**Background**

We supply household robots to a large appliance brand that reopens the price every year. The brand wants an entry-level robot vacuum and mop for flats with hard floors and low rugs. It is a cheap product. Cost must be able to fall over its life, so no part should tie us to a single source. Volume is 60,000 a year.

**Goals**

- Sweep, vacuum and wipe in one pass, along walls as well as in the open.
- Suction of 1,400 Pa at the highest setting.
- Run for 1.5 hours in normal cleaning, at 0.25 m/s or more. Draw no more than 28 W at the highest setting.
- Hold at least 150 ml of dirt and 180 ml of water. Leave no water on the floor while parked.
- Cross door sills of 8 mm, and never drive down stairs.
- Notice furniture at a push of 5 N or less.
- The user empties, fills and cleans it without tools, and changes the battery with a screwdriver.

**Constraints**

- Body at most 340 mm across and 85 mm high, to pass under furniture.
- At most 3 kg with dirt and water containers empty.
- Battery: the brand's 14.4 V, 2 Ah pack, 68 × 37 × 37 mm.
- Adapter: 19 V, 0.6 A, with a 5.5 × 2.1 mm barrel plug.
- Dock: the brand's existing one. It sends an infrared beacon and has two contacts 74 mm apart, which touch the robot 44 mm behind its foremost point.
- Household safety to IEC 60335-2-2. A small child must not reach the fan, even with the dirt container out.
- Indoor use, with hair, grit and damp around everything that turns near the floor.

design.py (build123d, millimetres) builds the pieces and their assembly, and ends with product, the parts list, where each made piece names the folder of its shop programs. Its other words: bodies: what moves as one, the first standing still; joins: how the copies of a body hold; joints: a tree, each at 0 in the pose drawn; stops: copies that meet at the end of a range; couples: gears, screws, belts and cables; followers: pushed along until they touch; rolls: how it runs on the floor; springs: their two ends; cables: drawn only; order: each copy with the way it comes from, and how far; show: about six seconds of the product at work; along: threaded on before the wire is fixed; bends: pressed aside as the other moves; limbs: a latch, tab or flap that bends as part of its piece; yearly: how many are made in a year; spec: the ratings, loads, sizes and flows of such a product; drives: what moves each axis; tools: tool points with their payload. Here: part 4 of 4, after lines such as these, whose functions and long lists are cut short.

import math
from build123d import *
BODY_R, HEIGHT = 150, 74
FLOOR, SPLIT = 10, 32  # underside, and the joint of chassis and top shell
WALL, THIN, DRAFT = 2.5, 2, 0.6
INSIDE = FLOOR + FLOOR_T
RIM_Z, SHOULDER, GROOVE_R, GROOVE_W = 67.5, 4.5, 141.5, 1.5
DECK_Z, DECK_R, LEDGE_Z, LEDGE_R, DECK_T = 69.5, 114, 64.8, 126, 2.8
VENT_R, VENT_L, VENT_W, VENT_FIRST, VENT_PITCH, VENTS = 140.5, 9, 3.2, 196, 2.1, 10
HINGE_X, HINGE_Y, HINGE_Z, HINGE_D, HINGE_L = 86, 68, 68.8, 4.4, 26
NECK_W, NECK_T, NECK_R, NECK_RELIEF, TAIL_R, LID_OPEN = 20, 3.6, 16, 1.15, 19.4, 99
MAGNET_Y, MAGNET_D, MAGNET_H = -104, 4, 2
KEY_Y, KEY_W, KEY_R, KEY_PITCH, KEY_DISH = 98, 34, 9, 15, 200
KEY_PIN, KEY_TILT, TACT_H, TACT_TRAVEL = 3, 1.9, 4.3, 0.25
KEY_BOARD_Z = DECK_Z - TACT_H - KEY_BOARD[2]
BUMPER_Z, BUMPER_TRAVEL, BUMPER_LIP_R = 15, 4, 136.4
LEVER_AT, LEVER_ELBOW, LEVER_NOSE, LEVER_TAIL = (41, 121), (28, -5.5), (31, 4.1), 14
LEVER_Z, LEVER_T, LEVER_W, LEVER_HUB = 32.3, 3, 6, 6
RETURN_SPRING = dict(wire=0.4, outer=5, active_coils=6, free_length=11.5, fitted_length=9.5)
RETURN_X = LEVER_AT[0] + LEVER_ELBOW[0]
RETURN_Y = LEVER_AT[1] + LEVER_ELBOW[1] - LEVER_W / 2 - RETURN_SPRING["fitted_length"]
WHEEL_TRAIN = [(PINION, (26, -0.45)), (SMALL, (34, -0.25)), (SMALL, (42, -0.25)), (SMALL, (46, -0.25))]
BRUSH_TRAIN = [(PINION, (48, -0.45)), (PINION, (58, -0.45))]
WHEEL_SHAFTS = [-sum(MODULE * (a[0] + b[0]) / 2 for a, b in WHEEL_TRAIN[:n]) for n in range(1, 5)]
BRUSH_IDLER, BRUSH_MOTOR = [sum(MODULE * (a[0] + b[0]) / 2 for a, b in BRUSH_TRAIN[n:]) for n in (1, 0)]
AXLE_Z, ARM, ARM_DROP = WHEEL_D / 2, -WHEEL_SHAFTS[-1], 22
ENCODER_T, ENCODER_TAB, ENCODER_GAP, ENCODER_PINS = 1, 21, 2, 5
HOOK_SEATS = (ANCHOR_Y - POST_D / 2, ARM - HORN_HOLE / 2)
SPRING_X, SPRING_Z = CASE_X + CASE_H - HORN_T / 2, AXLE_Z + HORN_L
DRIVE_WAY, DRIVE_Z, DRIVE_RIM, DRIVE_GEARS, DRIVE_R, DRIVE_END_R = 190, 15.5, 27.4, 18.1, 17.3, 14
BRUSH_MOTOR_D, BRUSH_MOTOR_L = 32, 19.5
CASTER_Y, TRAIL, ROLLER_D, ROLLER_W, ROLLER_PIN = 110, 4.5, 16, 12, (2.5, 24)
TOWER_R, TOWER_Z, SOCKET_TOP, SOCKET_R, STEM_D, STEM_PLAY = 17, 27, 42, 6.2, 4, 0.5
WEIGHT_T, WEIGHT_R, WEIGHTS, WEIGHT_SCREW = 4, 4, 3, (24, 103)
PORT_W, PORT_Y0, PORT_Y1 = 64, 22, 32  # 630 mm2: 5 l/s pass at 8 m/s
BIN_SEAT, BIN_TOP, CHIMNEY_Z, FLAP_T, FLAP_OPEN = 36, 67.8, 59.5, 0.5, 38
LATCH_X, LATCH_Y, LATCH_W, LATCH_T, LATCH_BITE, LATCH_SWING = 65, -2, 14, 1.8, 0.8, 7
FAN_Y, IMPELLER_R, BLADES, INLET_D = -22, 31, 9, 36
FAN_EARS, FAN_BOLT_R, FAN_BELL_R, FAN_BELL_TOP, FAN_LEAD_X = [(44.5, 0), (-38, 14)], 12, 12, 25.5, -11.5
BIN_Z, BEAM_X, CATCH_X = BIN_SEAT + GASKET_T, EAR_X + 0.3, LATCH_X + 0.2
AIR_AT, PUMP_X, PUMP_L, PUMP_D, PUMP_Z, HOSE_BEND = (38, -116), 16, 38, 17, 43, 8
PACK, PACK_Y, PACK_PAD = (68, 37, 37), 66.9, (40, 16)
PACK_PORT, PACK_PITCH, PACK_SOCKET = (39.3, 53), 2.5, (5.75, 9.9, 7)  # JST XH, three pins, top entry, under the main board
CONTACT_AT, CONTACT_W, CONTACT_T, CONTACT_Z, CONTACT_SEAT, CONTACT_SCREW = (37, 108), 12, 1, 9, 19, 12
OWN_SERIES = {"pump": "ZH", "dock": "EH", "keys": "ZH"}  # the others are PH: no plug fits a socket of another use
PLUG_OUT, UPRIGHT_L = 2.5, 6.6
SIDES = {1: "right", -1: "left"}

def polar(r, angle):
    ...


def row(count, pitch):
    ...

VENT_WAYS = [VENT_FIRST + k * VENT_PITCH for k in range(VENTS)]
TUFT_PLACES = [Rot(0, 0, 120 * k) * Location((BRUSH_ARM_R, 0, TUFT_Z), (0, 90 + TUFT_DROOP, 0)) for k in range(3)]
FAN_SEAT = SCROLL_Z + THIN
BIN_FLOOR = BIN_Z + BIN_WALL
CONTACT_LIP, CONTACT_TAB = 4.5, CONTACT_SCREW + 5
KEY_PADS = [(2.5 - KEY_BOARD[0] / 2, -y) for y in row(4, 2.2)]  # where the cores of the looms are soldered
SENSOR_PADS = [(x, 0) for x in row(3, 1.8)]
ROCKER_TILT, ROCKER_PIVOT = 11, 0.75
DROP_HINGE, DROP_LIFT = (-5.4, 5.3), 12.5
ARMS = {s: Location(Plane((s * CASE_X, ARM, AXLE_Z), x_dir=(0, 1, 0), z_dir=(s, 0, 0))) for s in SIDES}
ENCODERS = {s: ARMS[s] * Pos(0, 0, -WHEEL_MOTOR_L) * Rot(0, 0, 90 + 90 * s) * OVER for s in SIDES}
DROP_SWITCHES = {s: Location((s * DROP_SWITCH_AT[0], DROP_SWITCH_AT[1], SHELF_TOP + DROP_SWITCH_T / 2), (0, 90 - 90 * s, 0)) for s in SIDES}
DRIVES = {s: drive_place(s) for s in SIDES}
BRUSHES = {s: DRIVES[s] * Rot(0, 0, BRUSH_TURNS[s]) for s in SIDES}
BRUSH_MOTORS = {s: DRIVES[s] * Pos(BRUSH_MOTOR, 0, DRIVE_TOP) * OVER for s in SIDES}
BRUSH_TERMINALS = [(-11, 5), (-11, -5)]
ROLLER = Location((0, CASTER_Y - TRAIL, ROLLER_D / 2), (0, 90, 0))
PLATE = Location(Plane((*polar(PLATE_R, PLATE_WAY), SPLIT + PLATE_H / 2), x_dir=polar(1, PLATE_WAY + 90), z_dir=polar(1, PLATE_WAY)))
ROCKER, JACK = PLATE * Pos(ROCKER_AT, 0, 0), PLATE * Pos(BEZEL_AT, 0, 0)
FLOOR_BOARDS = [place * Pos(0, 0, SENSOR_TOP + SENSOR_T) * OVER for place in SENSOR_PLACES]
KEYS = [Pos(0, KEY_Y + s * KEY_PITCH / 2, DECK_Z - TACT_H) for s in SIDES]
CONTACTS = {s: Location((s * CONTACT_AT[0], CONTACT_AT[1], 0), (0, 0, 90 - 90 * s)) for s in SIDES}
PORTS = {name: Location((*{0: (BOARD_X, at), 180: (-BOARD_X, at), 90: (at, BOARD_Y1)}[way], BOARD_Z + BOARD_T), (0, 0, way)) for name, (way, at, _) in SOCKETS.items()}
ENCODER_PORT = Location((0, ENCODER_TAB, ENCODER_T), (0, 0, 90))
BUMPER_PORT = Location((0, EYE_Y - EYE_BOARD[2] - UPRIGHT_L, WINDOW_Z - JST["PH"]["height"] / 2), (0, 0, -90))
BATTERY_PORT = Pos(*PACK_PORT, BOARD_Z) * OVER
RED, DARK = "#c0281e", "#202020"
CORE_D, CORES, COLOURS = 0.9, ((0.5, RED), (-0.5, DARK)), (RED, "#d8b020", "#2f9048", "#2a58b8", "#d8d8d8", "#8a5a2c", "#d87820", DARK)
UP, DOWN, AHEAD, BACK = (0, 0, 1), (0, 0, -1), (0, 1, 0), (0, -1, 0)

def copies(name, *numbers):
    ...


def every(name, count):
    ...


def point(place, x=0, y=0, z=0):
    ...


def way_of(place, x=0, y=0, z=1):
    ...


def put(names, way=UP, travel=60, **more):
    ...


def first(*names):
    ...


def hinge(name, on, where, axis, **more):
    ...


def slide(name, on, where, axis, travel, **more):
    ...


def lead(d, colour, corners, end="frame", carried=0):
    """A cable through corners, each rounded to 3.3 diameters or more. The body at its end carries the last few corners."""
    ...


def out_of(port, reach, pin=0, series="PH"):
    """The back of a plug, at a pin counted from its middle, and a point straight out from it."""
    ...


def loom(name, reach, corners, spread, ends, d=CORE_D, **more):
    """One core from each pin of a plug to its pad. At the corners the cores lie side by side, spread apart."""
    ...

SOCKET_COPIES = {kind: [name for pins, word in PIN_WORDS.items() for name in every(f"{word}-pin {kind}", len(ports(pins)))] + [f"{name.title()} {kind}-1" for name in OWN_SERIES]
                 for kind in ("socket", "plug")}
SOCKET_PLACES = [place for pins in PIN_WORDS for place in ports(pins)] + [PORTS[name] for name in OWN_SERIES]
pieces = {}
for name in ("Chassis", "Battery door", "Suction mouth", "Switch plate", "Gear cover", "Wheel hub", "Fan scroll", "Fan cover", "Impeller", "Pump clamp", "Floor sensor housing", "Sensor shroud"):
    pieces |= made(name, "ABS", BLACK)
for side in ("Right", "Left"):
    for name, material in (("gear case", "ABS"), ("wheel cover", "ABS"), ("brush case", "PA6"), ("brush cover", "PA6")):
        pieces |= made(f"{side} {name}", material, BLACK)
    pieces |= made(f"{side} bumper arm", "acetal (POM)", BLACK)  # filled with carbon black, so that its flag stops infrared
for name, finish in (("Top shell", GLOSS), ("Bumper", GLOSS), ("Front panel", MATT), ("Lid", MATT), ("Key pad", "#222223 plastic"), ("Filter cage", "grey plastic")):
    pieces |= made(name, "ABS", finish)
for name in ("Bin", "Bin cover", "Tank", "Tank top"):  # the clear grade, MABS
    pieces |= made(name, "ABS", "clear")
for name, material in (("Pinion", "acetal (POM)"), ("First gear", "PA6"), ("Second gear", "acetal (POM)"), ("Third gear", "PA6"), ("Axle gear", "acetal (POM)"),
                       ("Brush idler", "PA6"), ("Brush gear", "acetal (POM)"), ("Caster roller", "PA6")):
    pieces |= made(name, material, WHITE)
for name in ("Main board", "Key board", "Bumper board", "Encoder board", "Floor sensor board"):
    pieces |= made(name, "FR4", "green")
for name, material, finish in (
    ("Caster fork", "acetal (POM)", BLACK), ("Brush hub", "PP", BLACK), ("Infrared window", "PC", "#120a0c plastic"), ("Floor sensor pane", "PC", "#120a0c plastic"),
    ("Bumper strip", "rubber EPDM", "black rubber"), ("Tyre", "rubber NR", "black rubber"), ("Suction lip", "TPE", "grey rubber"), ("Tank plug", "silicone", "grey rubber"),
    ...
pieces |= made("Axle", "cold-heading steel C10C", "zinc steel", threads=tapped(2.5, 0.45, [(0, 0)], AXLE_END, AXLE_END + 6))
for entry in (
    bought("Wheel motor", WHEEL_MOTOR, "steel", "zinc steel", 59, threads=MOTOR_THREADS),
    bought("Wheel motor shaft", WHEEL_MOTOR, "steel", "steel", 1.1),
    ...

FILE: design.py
for size, names in {
    "TAPPING 2.9x9.5": ["Shell screw"],
    "TAPPING 2.6x8": ["Panel screw", "Wheel cover screw", "Fan screw", "Pump screw", "Board screw", "Contact screw", "Post screw"],
    "TAPPING 2.6x13": ["Brush drive screw"], "TAPPING 2.6x19": ["Weight screw"],
    "TAPPING 2x10": ["Drop switch screw"],
    "TAPPING 2.2x9.5": ["Gear cover screw"], "TAPPING 2.2x6.5": ["Key board screw", "Bumper board screw", "Brush screw", "Brush cover screw", "Sensor screw"],
    "ISO7045 M3x5": ["Motor screw"], "ISO7045 M2.5x6": ["Hub screw"], "ISO7045 M2x4": ["Fan motor screw"],  # these three come with a locking patch
    "ISO2338 2x14": ["Gear pin"], "DIN6799 3.2": ["Caster clip"], f"MAGNET {MAGNET_D}x{MAGNET_H}": ["Lid magnet"],
    "JACK 5.5x2.1": ["Charging socket"], "ISO4035 M8x1": ["Socket nut"],
}.items():
    pieces |= {name: {"bought": size} for name in names}

LEVER_SWING = 9.2
PINCHED = {f"{side} latch": LATCH_SWING for side in SIDES.values()}
bodies = {
    "frame": ["Chassis-1"],
    "lid": ["Lid-1", "Lid magnet-1"],
    "keys": ["Key pad-1"], "power key": ["Key button-1"], "mode key": ["Key button-2"], "rocker": ["Power switch rocker-1"],
    "bumper": ["Bumper-1", "Bumper strip-1", "Infrared window-1", "Sensor shroud-1", "Bumper board-1", "Bumper socket-1", "Eight-pin plug-2", *every("Bumper board screw", 2)],
    "bin": ["Bin-1", "Inlet flap-1", "Bin cover-1", "Cover gasket-1", "Filter gasket-1", "Filter-1", "Filter cage-1"],
    "fan": ["Impeller-1", "Fan rotor-1"],
    "caster": ["Caster fork-1", "Caster stem-1", "Caster clip-1", "Roller pin-1"], "roller": ["Caster roller-1"],
}
joints = [
    hinge("lid", "frame", (0, HINGE_Y, HINGE_Z), (-1, 0, 0), range=[0, LID_OPEN], holds_by="hand"),  # the magnets hold it shut, and open it leans past centre
    hinge("keys", "frame", (0, KEY_Y, DECK_Z), (-1, 0, 0), range=[-KEY_TILT, KEY_TILT]),
    slide("power key", "frame", point(KEYS[0], z=TACT_H), DOWN, TACT_TRAVEL),
    slide("mode key", "frame", point(KEYS[1], z=TACT_H), DOWN, TACT_TRAVEL),
    hinge("rocker", "frame", point(ROCKER, z=ROCKER_PIVOT), UP, range=[0, 2 * ROCKER_TILT]),
    slide("bumper", "frame", (0, BODY_R, RIM_Z), BACK, BUMPER_TRAVEL),  # a blow from aside also turns it about the far post
    slide("bin", "frame", (0, 0, BIN_Z), UP, 50, comes_out=True, holds_by="hand", after={"lid": LID_OPEN, **PINCHED}),
    hinge("fan", "frame", (0, FAN_Y, FAN_BELL_TOP), DOWN),
    hinge("caster", "frame", (0, CASTER_Y, TOWER_Z), UP),
    hinge("roller", "caster", point(ROLLER), (-1, 0, 0)),
]
limbs = [
    *[{"name": f"{side} latch", "of": "Bin-1", "at": (s * (LATCH_X - LATCH_T / 2), LATCH_Y, BIN_FLOOR), "axis": (0, -s, 0), "range": [0, LATCH_SWING],
       "box": [(s * LATCH_X - 2.5, LATCH_Y - LATCH_W, BIN_FLOOR + 0.1), (s * LATCH_X + 2.5, LATCH_Y + LATCH_W, HEIGHT)]} for s, side in SIDES.items()],
    {"name": "flap", "of": "Inlet flap-1", "at": (0, PORT_Y1, CHIMNEY_Z + FLAP_T / 2), "axis": (-1, 0, 0), "range": [0, FLAP_OPEN], "box": [(-PORT_W, 0, -1), (PORT_W, PORT_Y1, 1)]},
]
stops = [
    {"joint": "lid", "at": 0, "between": ["Lid-1", "Top shell-1"]},
    {"joint": "lid", "at": LID_OPEN, "between": ["Lid-1", "Top shell-1"]},
    *[{"joint": "bumper", "at": end, "between": ["Bumper-1", "Top shell-1"]} for end in (0, BUMPER_TRAVEL)],
    {"joint": "bin", "at": 0, "between": ["Bin-1", "Top shell-1"]},
]
followers = [{"joint": key, "between": [f"Key button-{n}", "Key pad-1"], "toward": -1} for n, key in ((1, "power key"), (2, "mode key"))]
joins = [
    ["Lid magnet-1", "Lid-1", "glue"], ["Lid magnet-2", "Top shell-1", "glue"],
    ["Bumper strip-1", "Bumper-1", "glue"], ["Infrared window-1", "Bumper-1", "glue"],
    ["Caster stem-1", "Caster fork-1", "press"], ["Roller pin-1", "Caster fork-1", "snap"], ["Impeller-1", "Fan rotor-1", "press"],
    *[[name, "Chassis-1", "press"] for name in every("Caster bush", 2)],
    *[[f"Floor sensor pane-{k + 1}", f"Floor sensor housing-{k // 2 + 1}", "glue"] for k in range(6)],
    ["Bumper socket-1", "Bumper board-1", "solder"], ["Eight-pin plug-2", "Bumper socket-1", "press"],
    ["Inlet flap-1", "Bin-1", "glue"], ["Cover gasket-1", "Bin cover-1", "glue"], ["Filter cage-1", "Bin-1", "snap"],
    *[[name, "Tank-1", "press"] for name in every("Tank valve", 4)], ["Tank valve-5", "Tank top-1", "press"],
    ["Fan cover-1", "Fan scroll-1", "weld"], ["Tank top-1", "Tank-1", "weld"],  # by ultrasound, on a ridge that melts away
    ["Port gasket-1", "Top shell-1", "glue"], ["Fan gasket-1", "Top shell-1", "glue"], ["Battery pad-1", "Chassis-1", "glue"],
    ["Filter gasket-1", "Filter-1", "glue"], ["Filter gasket-1", "Bin-1", "press"], ["Bin cover-1", "Bin-1", "snap"], ["Tank plug-1", "Tank top-1", "press"],
    ["Tank top-1", "Chassis-1", "snap"],  # a detent: a pull slides the tank out to the rear
    *[[tape, other, how] for tape in every("Hook and loop tape", 3) for other, how in (("Tank-1", "glue"), ("Cloth-1", "sew"))],  # only the loop side is sewn: the cloth peels off
    ["Air seal-1", "Chassis-1", "press"], ["Hose-1", "Air seal-1", "press"], ["Hose-1", "Pump-1", "press"],
    ["Power switch-1", "Switch plate-1", "snap"],
    *[[name, "Key board-1", "solder"] for name in every("Key switch", 2)],
    *[[name, "Main board-1", "solder"] for name in [*SOCKET_COPIES["socket"], "Battery socket-1", *every("Light barrier", 2)]],
    *[[a, b, "press"] for a, b in [*zip(SOCKET_COPIES["plug"], SOCKET_COPIES["socket"]), ("Battery plug-1", "Battery socket-1")]],  # friction locks
]
# The fan's motor gives 8 mN m at 15,000 rpm; its impeller's rim runs at 49 m/s, for 1,400 Pa.
drives = [{"joint": "fan", "by": ["Fan stator-1", "Fan rotor-1"], "rated": 0.008, "peak": 0.015, "speed": 90000}]
bends = [["Air seal-1", "Tank top-1"]]
couples, springs, modules = [], [], []

for n, (s, side) in enumerate(SIDES.items(), 1):
    Side, arm, out, inboard = side.title(), ARMS[s], (s, 0, 0), (-s, 0, 0)
    case, well_cover, lever = f"{Side} gear case-1", f"{Side} wheel cover-1", f"{Side} bumper arm-1"
    pins, cover_screws, tufts = (copies(name, 3 * n - 2, 3 * n - 1, 3 * n) for name in ("Gear pin", "Gear cover screw", "Tuft"))
    wheel_screws, brush_screws = copies("Motor screw", 2 * n - 1, 2 * n), copies("Motor screw", 2 * n + 3, 2 * n + 4)
    bodies |= {
        f"{side} arm": [case, *[f"{name}-{n}" for name in ("Gear cover", "Wheel motor", "Inner bush", "Outer bush", "Encoder board", "Five-pin socket", "Five-pin plug")], *pins, *cover_screws, *wheel_screws],
        f"{side} wheel": [f"{name}-{n}" for name in ("Tyre", "Wheel hub", "Axle", "Axle gear", "Hub screw")],
        **{f"{side} {name.lower()}": [f"{name}-{n}"] for name in ("First gear", "Second gear", "Third gear", "Brush idler", "Drop switch lever")},
        f"{side} wheel rotor": [f"Wheel motor shaft-{n}", f"Pinion-{n}", f"Encoder magnet-{n}"],
        f"{side} brush": [f"Brush hub-{n}", f"Brush gear-{n}", f"Brush screw-{n}", *tufts],
        f"{side} brush rotor": [f"Brush motor shaft-{n}", f"Pinion-{n + 2}"],
        f"{side} bumper arm": [lever],
    }
    wheel_train = [f"{side} {name}" for name in ("wheel rotor", "first gear", "second gear", "third gear", "wheel")]
    brush_train = [f"{side} {name}" for name in ("brush rotor", "brush idler", "brush")]
    joints += [
        hinge(f"{side} arm", "frame", point(arm), (1, 0, 0), range=[0, ARM_DROP], lifted=True),
        *[hinge(name, f"{side} arm", point(arm, x), (-1, 0, 0)) for name, x in zip(wheel_train, [0, *WHEEL_SHAFTS])],
        *[hinge(name, "frame", point(DRIVES[s], x, 0, DRIVE_GEARS), (0, 0, s)) for name, x in zip(brush_train, (BRUSH_MOTOR, BRUSH_IDLER, 0))],
        hinge(f"{side} drop switch lever", "frame", point(DROP_SWITCHES[s], *DROP_HINGE), (0, 0, -s), range=[0, DROP_LIFT]),
        hinge(f"{side} bumper arm", "frame", (s * LEVER_AT[0], LEVER_AT[1], LEVER_Z), (0, 0, -s), range=[0, LEVER_SWING]),
    ]
    stops += [{"joint": f"{side} arm", "at": end, "between": [case, well_cover]} for end in (0, ARM_DROP)]
    followers += [
        {"joint": f"{side} drop switch lever", "between": [f"Drop switch lever-{n}", case], "toward": -1},
        {"joint": f"{side} bumper arm", "between": [lever, "Bumper-1"], "toward": -1},
    ]
    for train, shafts, wheels in (
        (WHEEL_TRAIN, wheel_train, [f"{name}-{n}" for name in ("Pinion", "First gear", "Second gear", "Third gear", "Axle gear")]),
        (BRUSH_TRAIN, brush_train, [f"Pinion-{n + 2}", f"Brush idler-{n}", f"Brush gear-{n}"]),
    ):
        couples += [{"follows": shafts[k], "drive": shafts[k + 1], "ratio": -big[0] / small[0], "between": wheels[k:k + 2]} for k, (small, big) in enumerate(train)][::-1]
    # 62.2 : 1 gives 90 rpm and 0.29 m/s at the wheel; 27.8 : 1 gives 180 rpm at the brush.
    drives += [
        {"joint": f"{side} wheel", "by": [f"Wheel motor-{n}", f"Wheel motor shaft-{n}"], "rated": 0.1, "peak": 0.3, "speed": 540},
        {"joint": f"{side} brush", "by": [f"Brush motor-{n}", f"Brush motor shaft-{n}"], "rated": 0.033, "peak": 0.09, "speed": 1080},
    ]
    z = LEVER_Z + LEVER_T / 2
    springs += [
        {"copy": f"Wheel spring-{n}", "from": ["frame", (s * SPRING_X, HOOK_SEATS[0], SPRING_Z)], "to": [f"{side} arm", (s * SPRING_X, HOOK_SEATS[1], SPRING_Z)]},
        {"copy": f"Bumper spring-{n}", "from": ["frame", (s * RETURN_X, RETURN_Y, z)], "to": [f"{side} bumper arm", (s * RETURN_X, RETURN_Y + RETURN_SPRING["fitted_length"], z)]},
    ]
    joins += [[f"{a}-{n}", b if b == case else f"{b}-{n}", "press"] for a, b in (
        ("Inner bush", case), ("Outer bush", "Gear cover"), ("Axle gear", "Axle"), ("Pinion", "Wheel motor shaft"), ("Encoder magnet", "Wheel motor shaft"),
        ("Five-pin plug", "Five-pin socket"))]
    joins += [[f"Pinion-{n + 2}", f"Brush motor shaft-{n}", "press"], *[[f"Encoder board-{n}", f"{name}-{n}", "solder"] for name in ("Wheel motor", "Five-pin socket")]]
    joins += [*[[name, case, "press"] for name in pins], [f"Gear pin-{n + 6}", f"{Side} brush case-1", "press"]]
    joins += [[f"Tyre-{n}", f"Wheel hub-{n}", "snap"]]  # stretched over the rim's keys
    joins += [[name, f"Brush hub-{n}", "press"] for name in tufts]  # shot in with a staple that bites into the hole's wall
    bends += [[name, f"{wheel}-{n}"] for name in tufts for wheel in ("Tyre", "Wheel hub")]  # bristles give way to a dropped wheel
    modules += [
        {"group": f"{side} encoder", "steps": [first(f"Encoder board-{n}"), put(f"Five-pin socket-{n}", inboard, 10)]},
        {"group": f"{side} wheel motor", "steps": [
            first(f"Wheel motor-{n}", f"Wheel motor shaft-{n}"), put(f"Pinion-{n}", out, 10), put(f"@{side} encoder", inboard, 10), put(f"Encoder magnet-{n}", inboard, 10)]},
        {"group": f"{side} gear cover", "steps": [first(f"Gear cover-{n}"), put(f"Outer bush-{n}", inboard, 10)]},
        {"group": f"{side} axle", "steps": [first(f"Axle-{n}"), put(f"Axle gear-{n}", out, 15)]},
        {"group": f"{side} wheel", "steps": [first(f"Wheel hub-{n}"), put(f"Tyre-{n}", out, 20)]},
        {"group": f"{side} wheel arm", "steps": [
            first(case), put(f"Inner bush-{n}", out, 25), put(f"@{side} wheel motor", inboard, 35), put(wheel_screws, out, 20), put(pins, out, 20),
            put([f"First gear-{n}", f"Third gear-{n}"], out, 20), put(f"Second gear-{n}", out, 20), put(f"@{side} axle", out, 30), put(f"@{side} gear cover", out, 15),
            put(cover_screws, out, 15), put(f"@{side} wheel", inboard, 20), put(f"Hub screw-{n}", inboard, 15)]},
        {"group": f"{side} wheel cover", "steps": [first(well_cover), put([f"Drop switch-{n}", f"Drop switch lever-{n}"], UP, 25), put(copies("Drop switch screw", 2 * n - 1, 2 * n), UP, 20)]},
        {"group": f"{side} brush motor", "steps": [
            first(f"Brush motor-{n}", f"Brush motor shaft-{n}"), put(f"Pinion-{n + 2}", DOWN, 10), put(f"{Side} brush cover-1", DOWN, 15), put(brush_screws, DOWN, 15)]},
        {"group": f"{side} brush drive", "steps": [
            first(f"{Side} brush case-1"), put(f"Gear pin-{n + 6}", UP, 20), put(f"Brush gear-{n}", UP, 30), put(f"Brush idler-{n}", UP, 20), put(f"@{side} brush motor", UP, 15),
            put(copies("Brush cover screw", 2 * n - 1, 2 * n), UP, 30)]},
        {"group": f"{side} brush", "steps": [first(f"Brush hub-{n}"), *[put(name, way_of(BRUSHES[s] * place), 12) for name, place in zip(tufts, TUFT_PLACES)]]},
    ]

OUTWARD, INWARD = way_of(PLATE), way_of(PLATE, z=-1)
order = [
    *modules,
    *[{"group": f"floor sensor {n}", "steps": [first(f"Floor sensor housing-{n}"), put(copies("Floor sensor pane", 2 * n - 1, 2 * n), UP, 10), put(f"Floor sensor board-{n}", UP, 10)]} for n in (1, 2, 3)],
    {"group": "roller", "steps": [first("Caster roller-1"), put("Roller pin-1", (1, 0, 0), 20)]},
    {"group": "caster", "steps": [first("Caster fork-1"), put("Caster stem-1", UP, 15), put("@roller", DOWN, 25)]},
    {"group": "fan", "steps": [
        first("Fan scroll-1"), put(["Fan stator-1", "Fan rotor-1"], UP, 25), put(every("Fan motor screw", 3), DOWN, 10), put("Impeller-1", UP, 25), put("Fan cover-1", UP, 10)]},
    {"group": "pump", "steps": [first("Pump-1"), put("Hose-1", (1, 0, 0), 10)]},
    {"group": "mouth", "steps": [first("Suction mouth-1"), put("Suction lip-1", UP, 15)]},
    {"group": "main board", "steps": [first("Main board-1"), put(SOCKET_COPIES["socket"], UP, 10), put(["Battery socket-1", *every("Light barrier", 2)], DOWN, 10)]},
    {"group": "key board", "steps": [first("Key board-1"), *[put([f"Key switch-{n}", f"Key button-{n}"], UP, 10) for n in (1, 2)]]},
    {"group": "switch plate", "steps": [
        first("Switch plate-1"), put(["Power switch-1", "Power switch rocker-1"], OUTWARD, 25), put("Charging socket-1", OUTWARD, 25), put("Socket nut-1", INWARD, 15)]},
    {"group": "bumper board", "steps": [first("Bumper board-1"), put("Bumper socket-1", BACK, 10)]},
    {"group": "bumper", "steps": [
        first("Bumper-1"), put("Bumper strip-1", AHEAD, 140), put("Infrared window-1", BACK, 20), put("Sensor shroud-1", BACK, 20), put("@bumper board", BACK, 20),
        put(every("Bumper board screw", 2), BACK, 15), put("Eight-pin plug-2", BACK, 10)]},
    {"group": "lid", "steps": [first("Lid-1"), put("Lid magnet-1", DOWN, 10)]},
    {"group": "filter", "steps": [first("Filter-1"), put("Filter gasket-1", DOWN, 5)]},
    {"group": "bin cover", "steps": [first("Bin cover-1"), put("Cover gasket-1", DOWN, 15)]},
    {"group": "bin", "steps": [first("Bin-1"), put("Inlet flap-1", UP, 15), put("@filter", UP, 35), put("Filter cage-1", UP, 35), put("@bin cover", UP, 15)]},
    {"group": "top", "steps": [
        first("Top shell-1"), put(["Port gasket-1", "Fan gasket-1"], UP, 40), put("@bin", UP, 40),
        put("Lid magnet-2", UP, 10), put("@key board", DOWN, 40), put(every("Key board screw", 2), DOWN, 40),
        {"put": ["@bumper"], "path": [(0, 0, 3.5), (0, 150, 0)]}, put(copies("Post washer", 1, 2), UP, 10), put(copies("Post screw", 1, 2), UP, 15),
        put("@lid", UP, 20), put("Key pad-1", UP, 10), put("Front panel-1", UP, 15), put(every("Panel screw", 3), DOWN, 40)]},
    {"group": "tank top", "steps": [first("Tank top-1"), put("Tank valve-5", DOWN, 5)]},
    {"group": "tank", "steps": [
        first("Tank-1"), put(every("Tank valve", 4), DOWN, 5), put("@tank top", UP, 10), put("Tank plug-1", UP, 10), put(every("Hook and loop tape", 3), DOWN, 5), put("Cloth-1", DOWN, 5)]},
    first("Chassis-1"),
    *[put(f"@floor sensor {n}") for n in (1, 2, 3)], put(every("Sensor screw", 3)), put("Battery pad-1", DOWN, 45),
    put(every("Dock contact", 2)), put(every("Contact screw", 2)),
    put("Caster bush-1", DOWN, 25), put("Caster bush-2", UP, 20),
    put("@caster", DOWN, 40), *[put(name) for name in every("Nose weight", WEIGHTS)], put(every("Weight screw", 2)), put("Caster clip-1", (-1, 0, 0), 12),
    put("@fan"), put(every("Fan screw", 2)), put("Air seal-1", UP, 20), put("@pump", UP, 25), put("Pump clamp-1", UP, 25), put(every("Pump screw", 2), UP, 25),
    put("@mouth", DOWN, 15), put(every("Mouth screw", 4), DOWN, 15),
    *[put(f"@{side} {name}") for name in ("brush drive", "wheel arm", "wheel cover") for side in SIDES.values()],
    put(every("Brush drive screw", 6)), put(every("Wheel cover screw", 8)), put(every("Wheel spring", 2), UP, 20),
    put(["Right bumper arm-1", "Left bumper arm-1"]), put(every("Bumper spring", 2), UP, 30), put(copies("Post washer", 3, 4, 5, 6), UP, 30), put(copies("Post screw", 3, 4, 5, 6), UP, 30),
    put("@main board", UP, 25), put(every("Board screw", 4), UP, 15), put("@switch plate", UP, 20),
    # The leads of keys and bumper have service loops: the top lies in a rest 120 above the chassis while their plugs go in
    *[put(name, way_of(place, 1, 0, 0), 6) for name, place in zip(SOCKET_COPIES["plug"], SOCKET_PLACES)], put(every("Five-pin plug", 2), UP, 10),
    put("@top", UP, 60), put(every("Shell screw", 6), DOWN, 55),
    put("Battery plug-1", DOWN, 45), put("Battery-1", DOWN, 45), put("Battery door-1", DOWN, 10), put(every("Door screw", 2), DOWN, 15),
    put(every("Felt washer", 2), DOWN, 15), put("@right brush", DOWN, 15), put("@left brush", DOWN, 15), put(every("Brush screw", 2), DOWN, 15),
    put("@tank", BACK, 120),
]

# Rails, all on the main board:
#   VBAT 14.4 V, from the pack through a 3 A fuse and the power switch, two pins each way; the switch cuts every drive
#     1.2 A (17 W) in normal cleaning, which the 2 Ah pack gives for 1.5 h with a tenth left; 1.9 A (28 W) in spot mode; 3 A at most
#   CHG 19 V, 0.6 A from the charging socket or the dock contacts, through diodes and a BQ24650 charger (16.8 V, 0.59 A) into VBAT: it charges with the switch on
#     The charger starts from CHG without the processor, so it wakes a flat pack; it stops by itself when the pack is full, hot or cold
#   +5V 1 A from a step-down converter: pump, buzzer; +3V3 0.5 A from a regulator: processor, radio, gyro, sensors
# Wheel motors, pulsed to 12 V and limited to 0.55 A: DRV8871 bridges; encoders, fed from VBAT, and drop switches: processor inputs; all by the two wheel plugs
# Brush motors, pulsed to 12 V, 0.4 A peak: low-side MOSFETs with shunts and diodes, by their own plugs
# Pump, 0.12 A, on for 0.5 s a minute to push 2.5 ml out of the tank: a low-side MOSFET with a diode, by its own plug
# Fan, 0.55 A, and 1.1 A in spot mode: its own driver, fed from VBAT, with speed command and pulse line in the fan plug
# Floor sensors, bumper board and keys: processor inputs by their own plugs; the light barriers sit on the board
BUMPER_LOOP = [(-77, 77, 43), (-98, 77, 41), (-99, 88, 41), (-80, 100, 43), (-62, 112, 47), (-52, 117, 48), (-16, 117, 48)]
KEY_LOOP = [(-46, 124, 53), (-66, 114, 53), (-78, 106, 53), (-78, 106, 60), (-66, 114, 60), (-42, 122, 60.3)]
TO_THE_ROCKER = [[point(ROCKER, x, y, z) for z in (-26, -16.5)] for x in (0, 5) for y in row(2, 1.3)]
TO_THE_JACK = [[(106, -44, 45 + y), *[point(JACK, 0, y, z) for z in (-21, -13)]] for y in row(2, 3)]
cables = [
    # The battery's leads are 90 long, so that it comes out before it is unplugged; their slack lies folded in the pocket
    *[lead(1.4, colour, [(PACK[0] / 2, PACK_PORT[1] + y, 22), (PACK_PORT[0], PACK_PORT[1] + y, 22), point(BATTERY_PORT, 0, -y, PACK_SOCKET[2] + PLUG_OUT + 0.3)])
      for y, colour in zip(row(3, PACK_PITCH), (DARK, "#d8d8d8", RED))],
    *loom("switch plate", 8.5, [(67.8, 38, 43), (68, 24, 43), (79, -10, 44), (79, -45, 43)], UP, TO_THE_ROCKER + TO_THE_JACK, 1.3),
    *loom("fan", 5.5, [(-65, 42, 51), (-66, 24, 46), (-66, 14, 30), (-52, -16, 20)], (-1, 0, 0),
          [[(-44, FAN_Y - y, INSIDE + 0.6), *[(FAN_LEAD_X, FAN_Y - y, z) for z in (INSIDE + 0.6, FAN_SEAT)]] for y in row(4, CORE_D)]),
    *loom("front floor", 11, [(-14, 128.5, 42)], (-1, 0, 0), [[point(FLOOR_BOARDS[2], *at, z) for z in (-11, 0)] for at in SENSOR_PADS]),
    *loom("keys", 7, KEY_LOOP, (-0.6, 0.8, 0), [[(y - 40, KEY_Y + y, 60.3), (x, KEY_Y + y, 60.3), (x, KEY_Y + y, KEY_BOARD_Z)] for x, y in KEY_PADS]),
    *loom("bumper", 13, BUMPER_LOOP, UP, [out_of(BUMPER_PORT, 10.3, k)[::-1] for k in row(8, 1)], end="bumper"),
]
for pin, colour in CORES:
    apart = 1.4 * pin
    over = [(60.5 + apart, 63, 62), (60.5 + apart, 48, 62), (65 + apart, 34, 51), (73 + apart, 12, 49), (73 + apart, -20, 49), (66 + apart, -60, 47), (66 + apart, -99 - apart, 50)]
    cables += [lead(CORE_D, colour, [*out_of(PORTS["pump"], 5.5 + apart, pin, OWN_SERIES["pump"]), *over, (-34, -99 - apart, 50 + 2 * pin), *[(x, AIR_AT[1], PUMP_Z + 8 * pin) for x in (-34, PUMP_X - PUMP_L - 2)]])]
for s, side in SIDES.items():
    foot = point(CONTACTS[s], CONTACT_TAB - 1.2, 3.5, CONTACT_SEAT + CONTACT_T)
    lane = [(foot[0], foot[1], 41), (s * 47, 116.5, 43)] + ([(35, 116.5, 43)] if s < 0 else [])
    cables += [
        *loom(f"{side} floor", 14, [(s * 86, 100, 52)], UP, [[point(FLOOR_BOARDS[s < 0], *at, z) for z in (-23, 0)] for at in SENSOR_PADS]),
        lead(1.2, RED if s > 0 else DARK, [foot, *lane, (34 + s, 127, 49), *out_of(PORTS["dock"], 9.5, -0.5 * s, OWN_SERIES["dock"])[::-1]]),
    ]
    for k, colour in zip(row(ENCODER_PINS, 1), COLOURS):  # a bow that straightens as the wheel drops
        start, end = out_of(PORTS[f"{side} wheel"], 8 + s * k * CORE_D, k - s), out_of(ENCODERS[s] * ENCODER_PORT, 5.5, k)
        x = start[1][0]
        cables += [lead(CORE_D, colour, [*start, (x, 70, 64), (x, *end[1][1:]), *end[::-1]], f"{side} arm", 2)]
    for (pin, colour), terminal in zip(CORES, BRUSH_TERMINALS):
        x, y, z = point(BRUSH_MOTORS[s], *terminal, -BRUSH_MOTOR_L - 1.4)
        tip = point(DROP_SWITCHES[s], -10.16 * pin, -4.5, 0)
        start = out_of(PORTS[f"{side} wheel"], 12.2 + 1.2 * pin, s * (2.5 + pin))
        lane = start[1][0]
        cables += [
            lead(1.2, colour, [*out_of(PORTS[f"{side} brush"], 15 + 3 * pin, pin), (s * (73 + 3 * pin), y, z + 0.5), (x, y, z)]),
            lead(1.1, colour, [*start, (lane, 70, 63), (lane, tip[1], 62 + 2.6 * pin), (tip[0], tip[1], 61 - 2.6 * pin), tip]),
        ]

product = {
    "name": "Robot vacuum and mop",
    "yearly": 60000,
    "pieces": pieces, "bodies": bodies, "joins": joins, "joints": joints, "stops": stops, "couples": couples, "followers": followers,
    "limbs": limbs, "springs": springs, "bends": bends, "drives": drives, "cables": cables, "order": order,
    "rolls": {"along": AHEAD, "wheels": [["right wheel", "Tyre-1"], ["left wheel", "Tyre-2"], ["roller", "Caster roller-1"]]},
    "tools": [{"on": "Suction mouth-1", "at": (0, (PORT_Y0 + PORT_Y1) / 2, FLOOR - WALL), "payload_kg": 0.35}],
    "show": [
        {"move": {"keys": KEY_TILT}, "seconds": 0.2},
        {"move": {"keys": 0, "flap": FLAP_OPEN}, "seconds": 0.2},
        {"move": {"roll": 300, "right brush": 900, "left brush": 900, "fan": 3600}, "seconds": 1.8, "steady": True},
        {"move": {"roll": 304, "bumper": BUMPER_TRAVEL, "right brush": 1000, "left brush": 1000, "fan": 4000}, "seconds": 0.2, "steady": True},
        {"move": {"roll": 100, "bumper": 0, "caster": 180, "right brush": 1620, "left brush": 1620, "fan": 6480}, "seconds": 1.3, "steady": True},
        {"move": {"lid": LID_OPEN, "flap": 0}, "seconds": 1},
        {"move": PINCHED, "seconds": 0.2},
        {"move": {"bin": 50}, "seconds": 0.8},
        {"move": {"bin": 0}, "seconds": 0.6},
        {"move": dict.fromkeys(PINCHED, 0), "seconds": 0.1},
        {"move": {"lid": 0}, "seconds": 0.8},
    ],
    "spec": {
        "grams": 2500, "size": [None, 302, HEIGHT], "volts": 14.4, "watts": 28, "run_hours": 1.5,
        "flows": [{"of": "air", "bar": 0.014, "in": (0, (PORT_Y0 + PORT_Y1) / 2, FLOOR), "out": (*polar(VENT_R, VENT_WAYS[4]), FLOOR + 6), "open": {"flap": FLAP_OPEN}, "bore": 15}],
    },
}
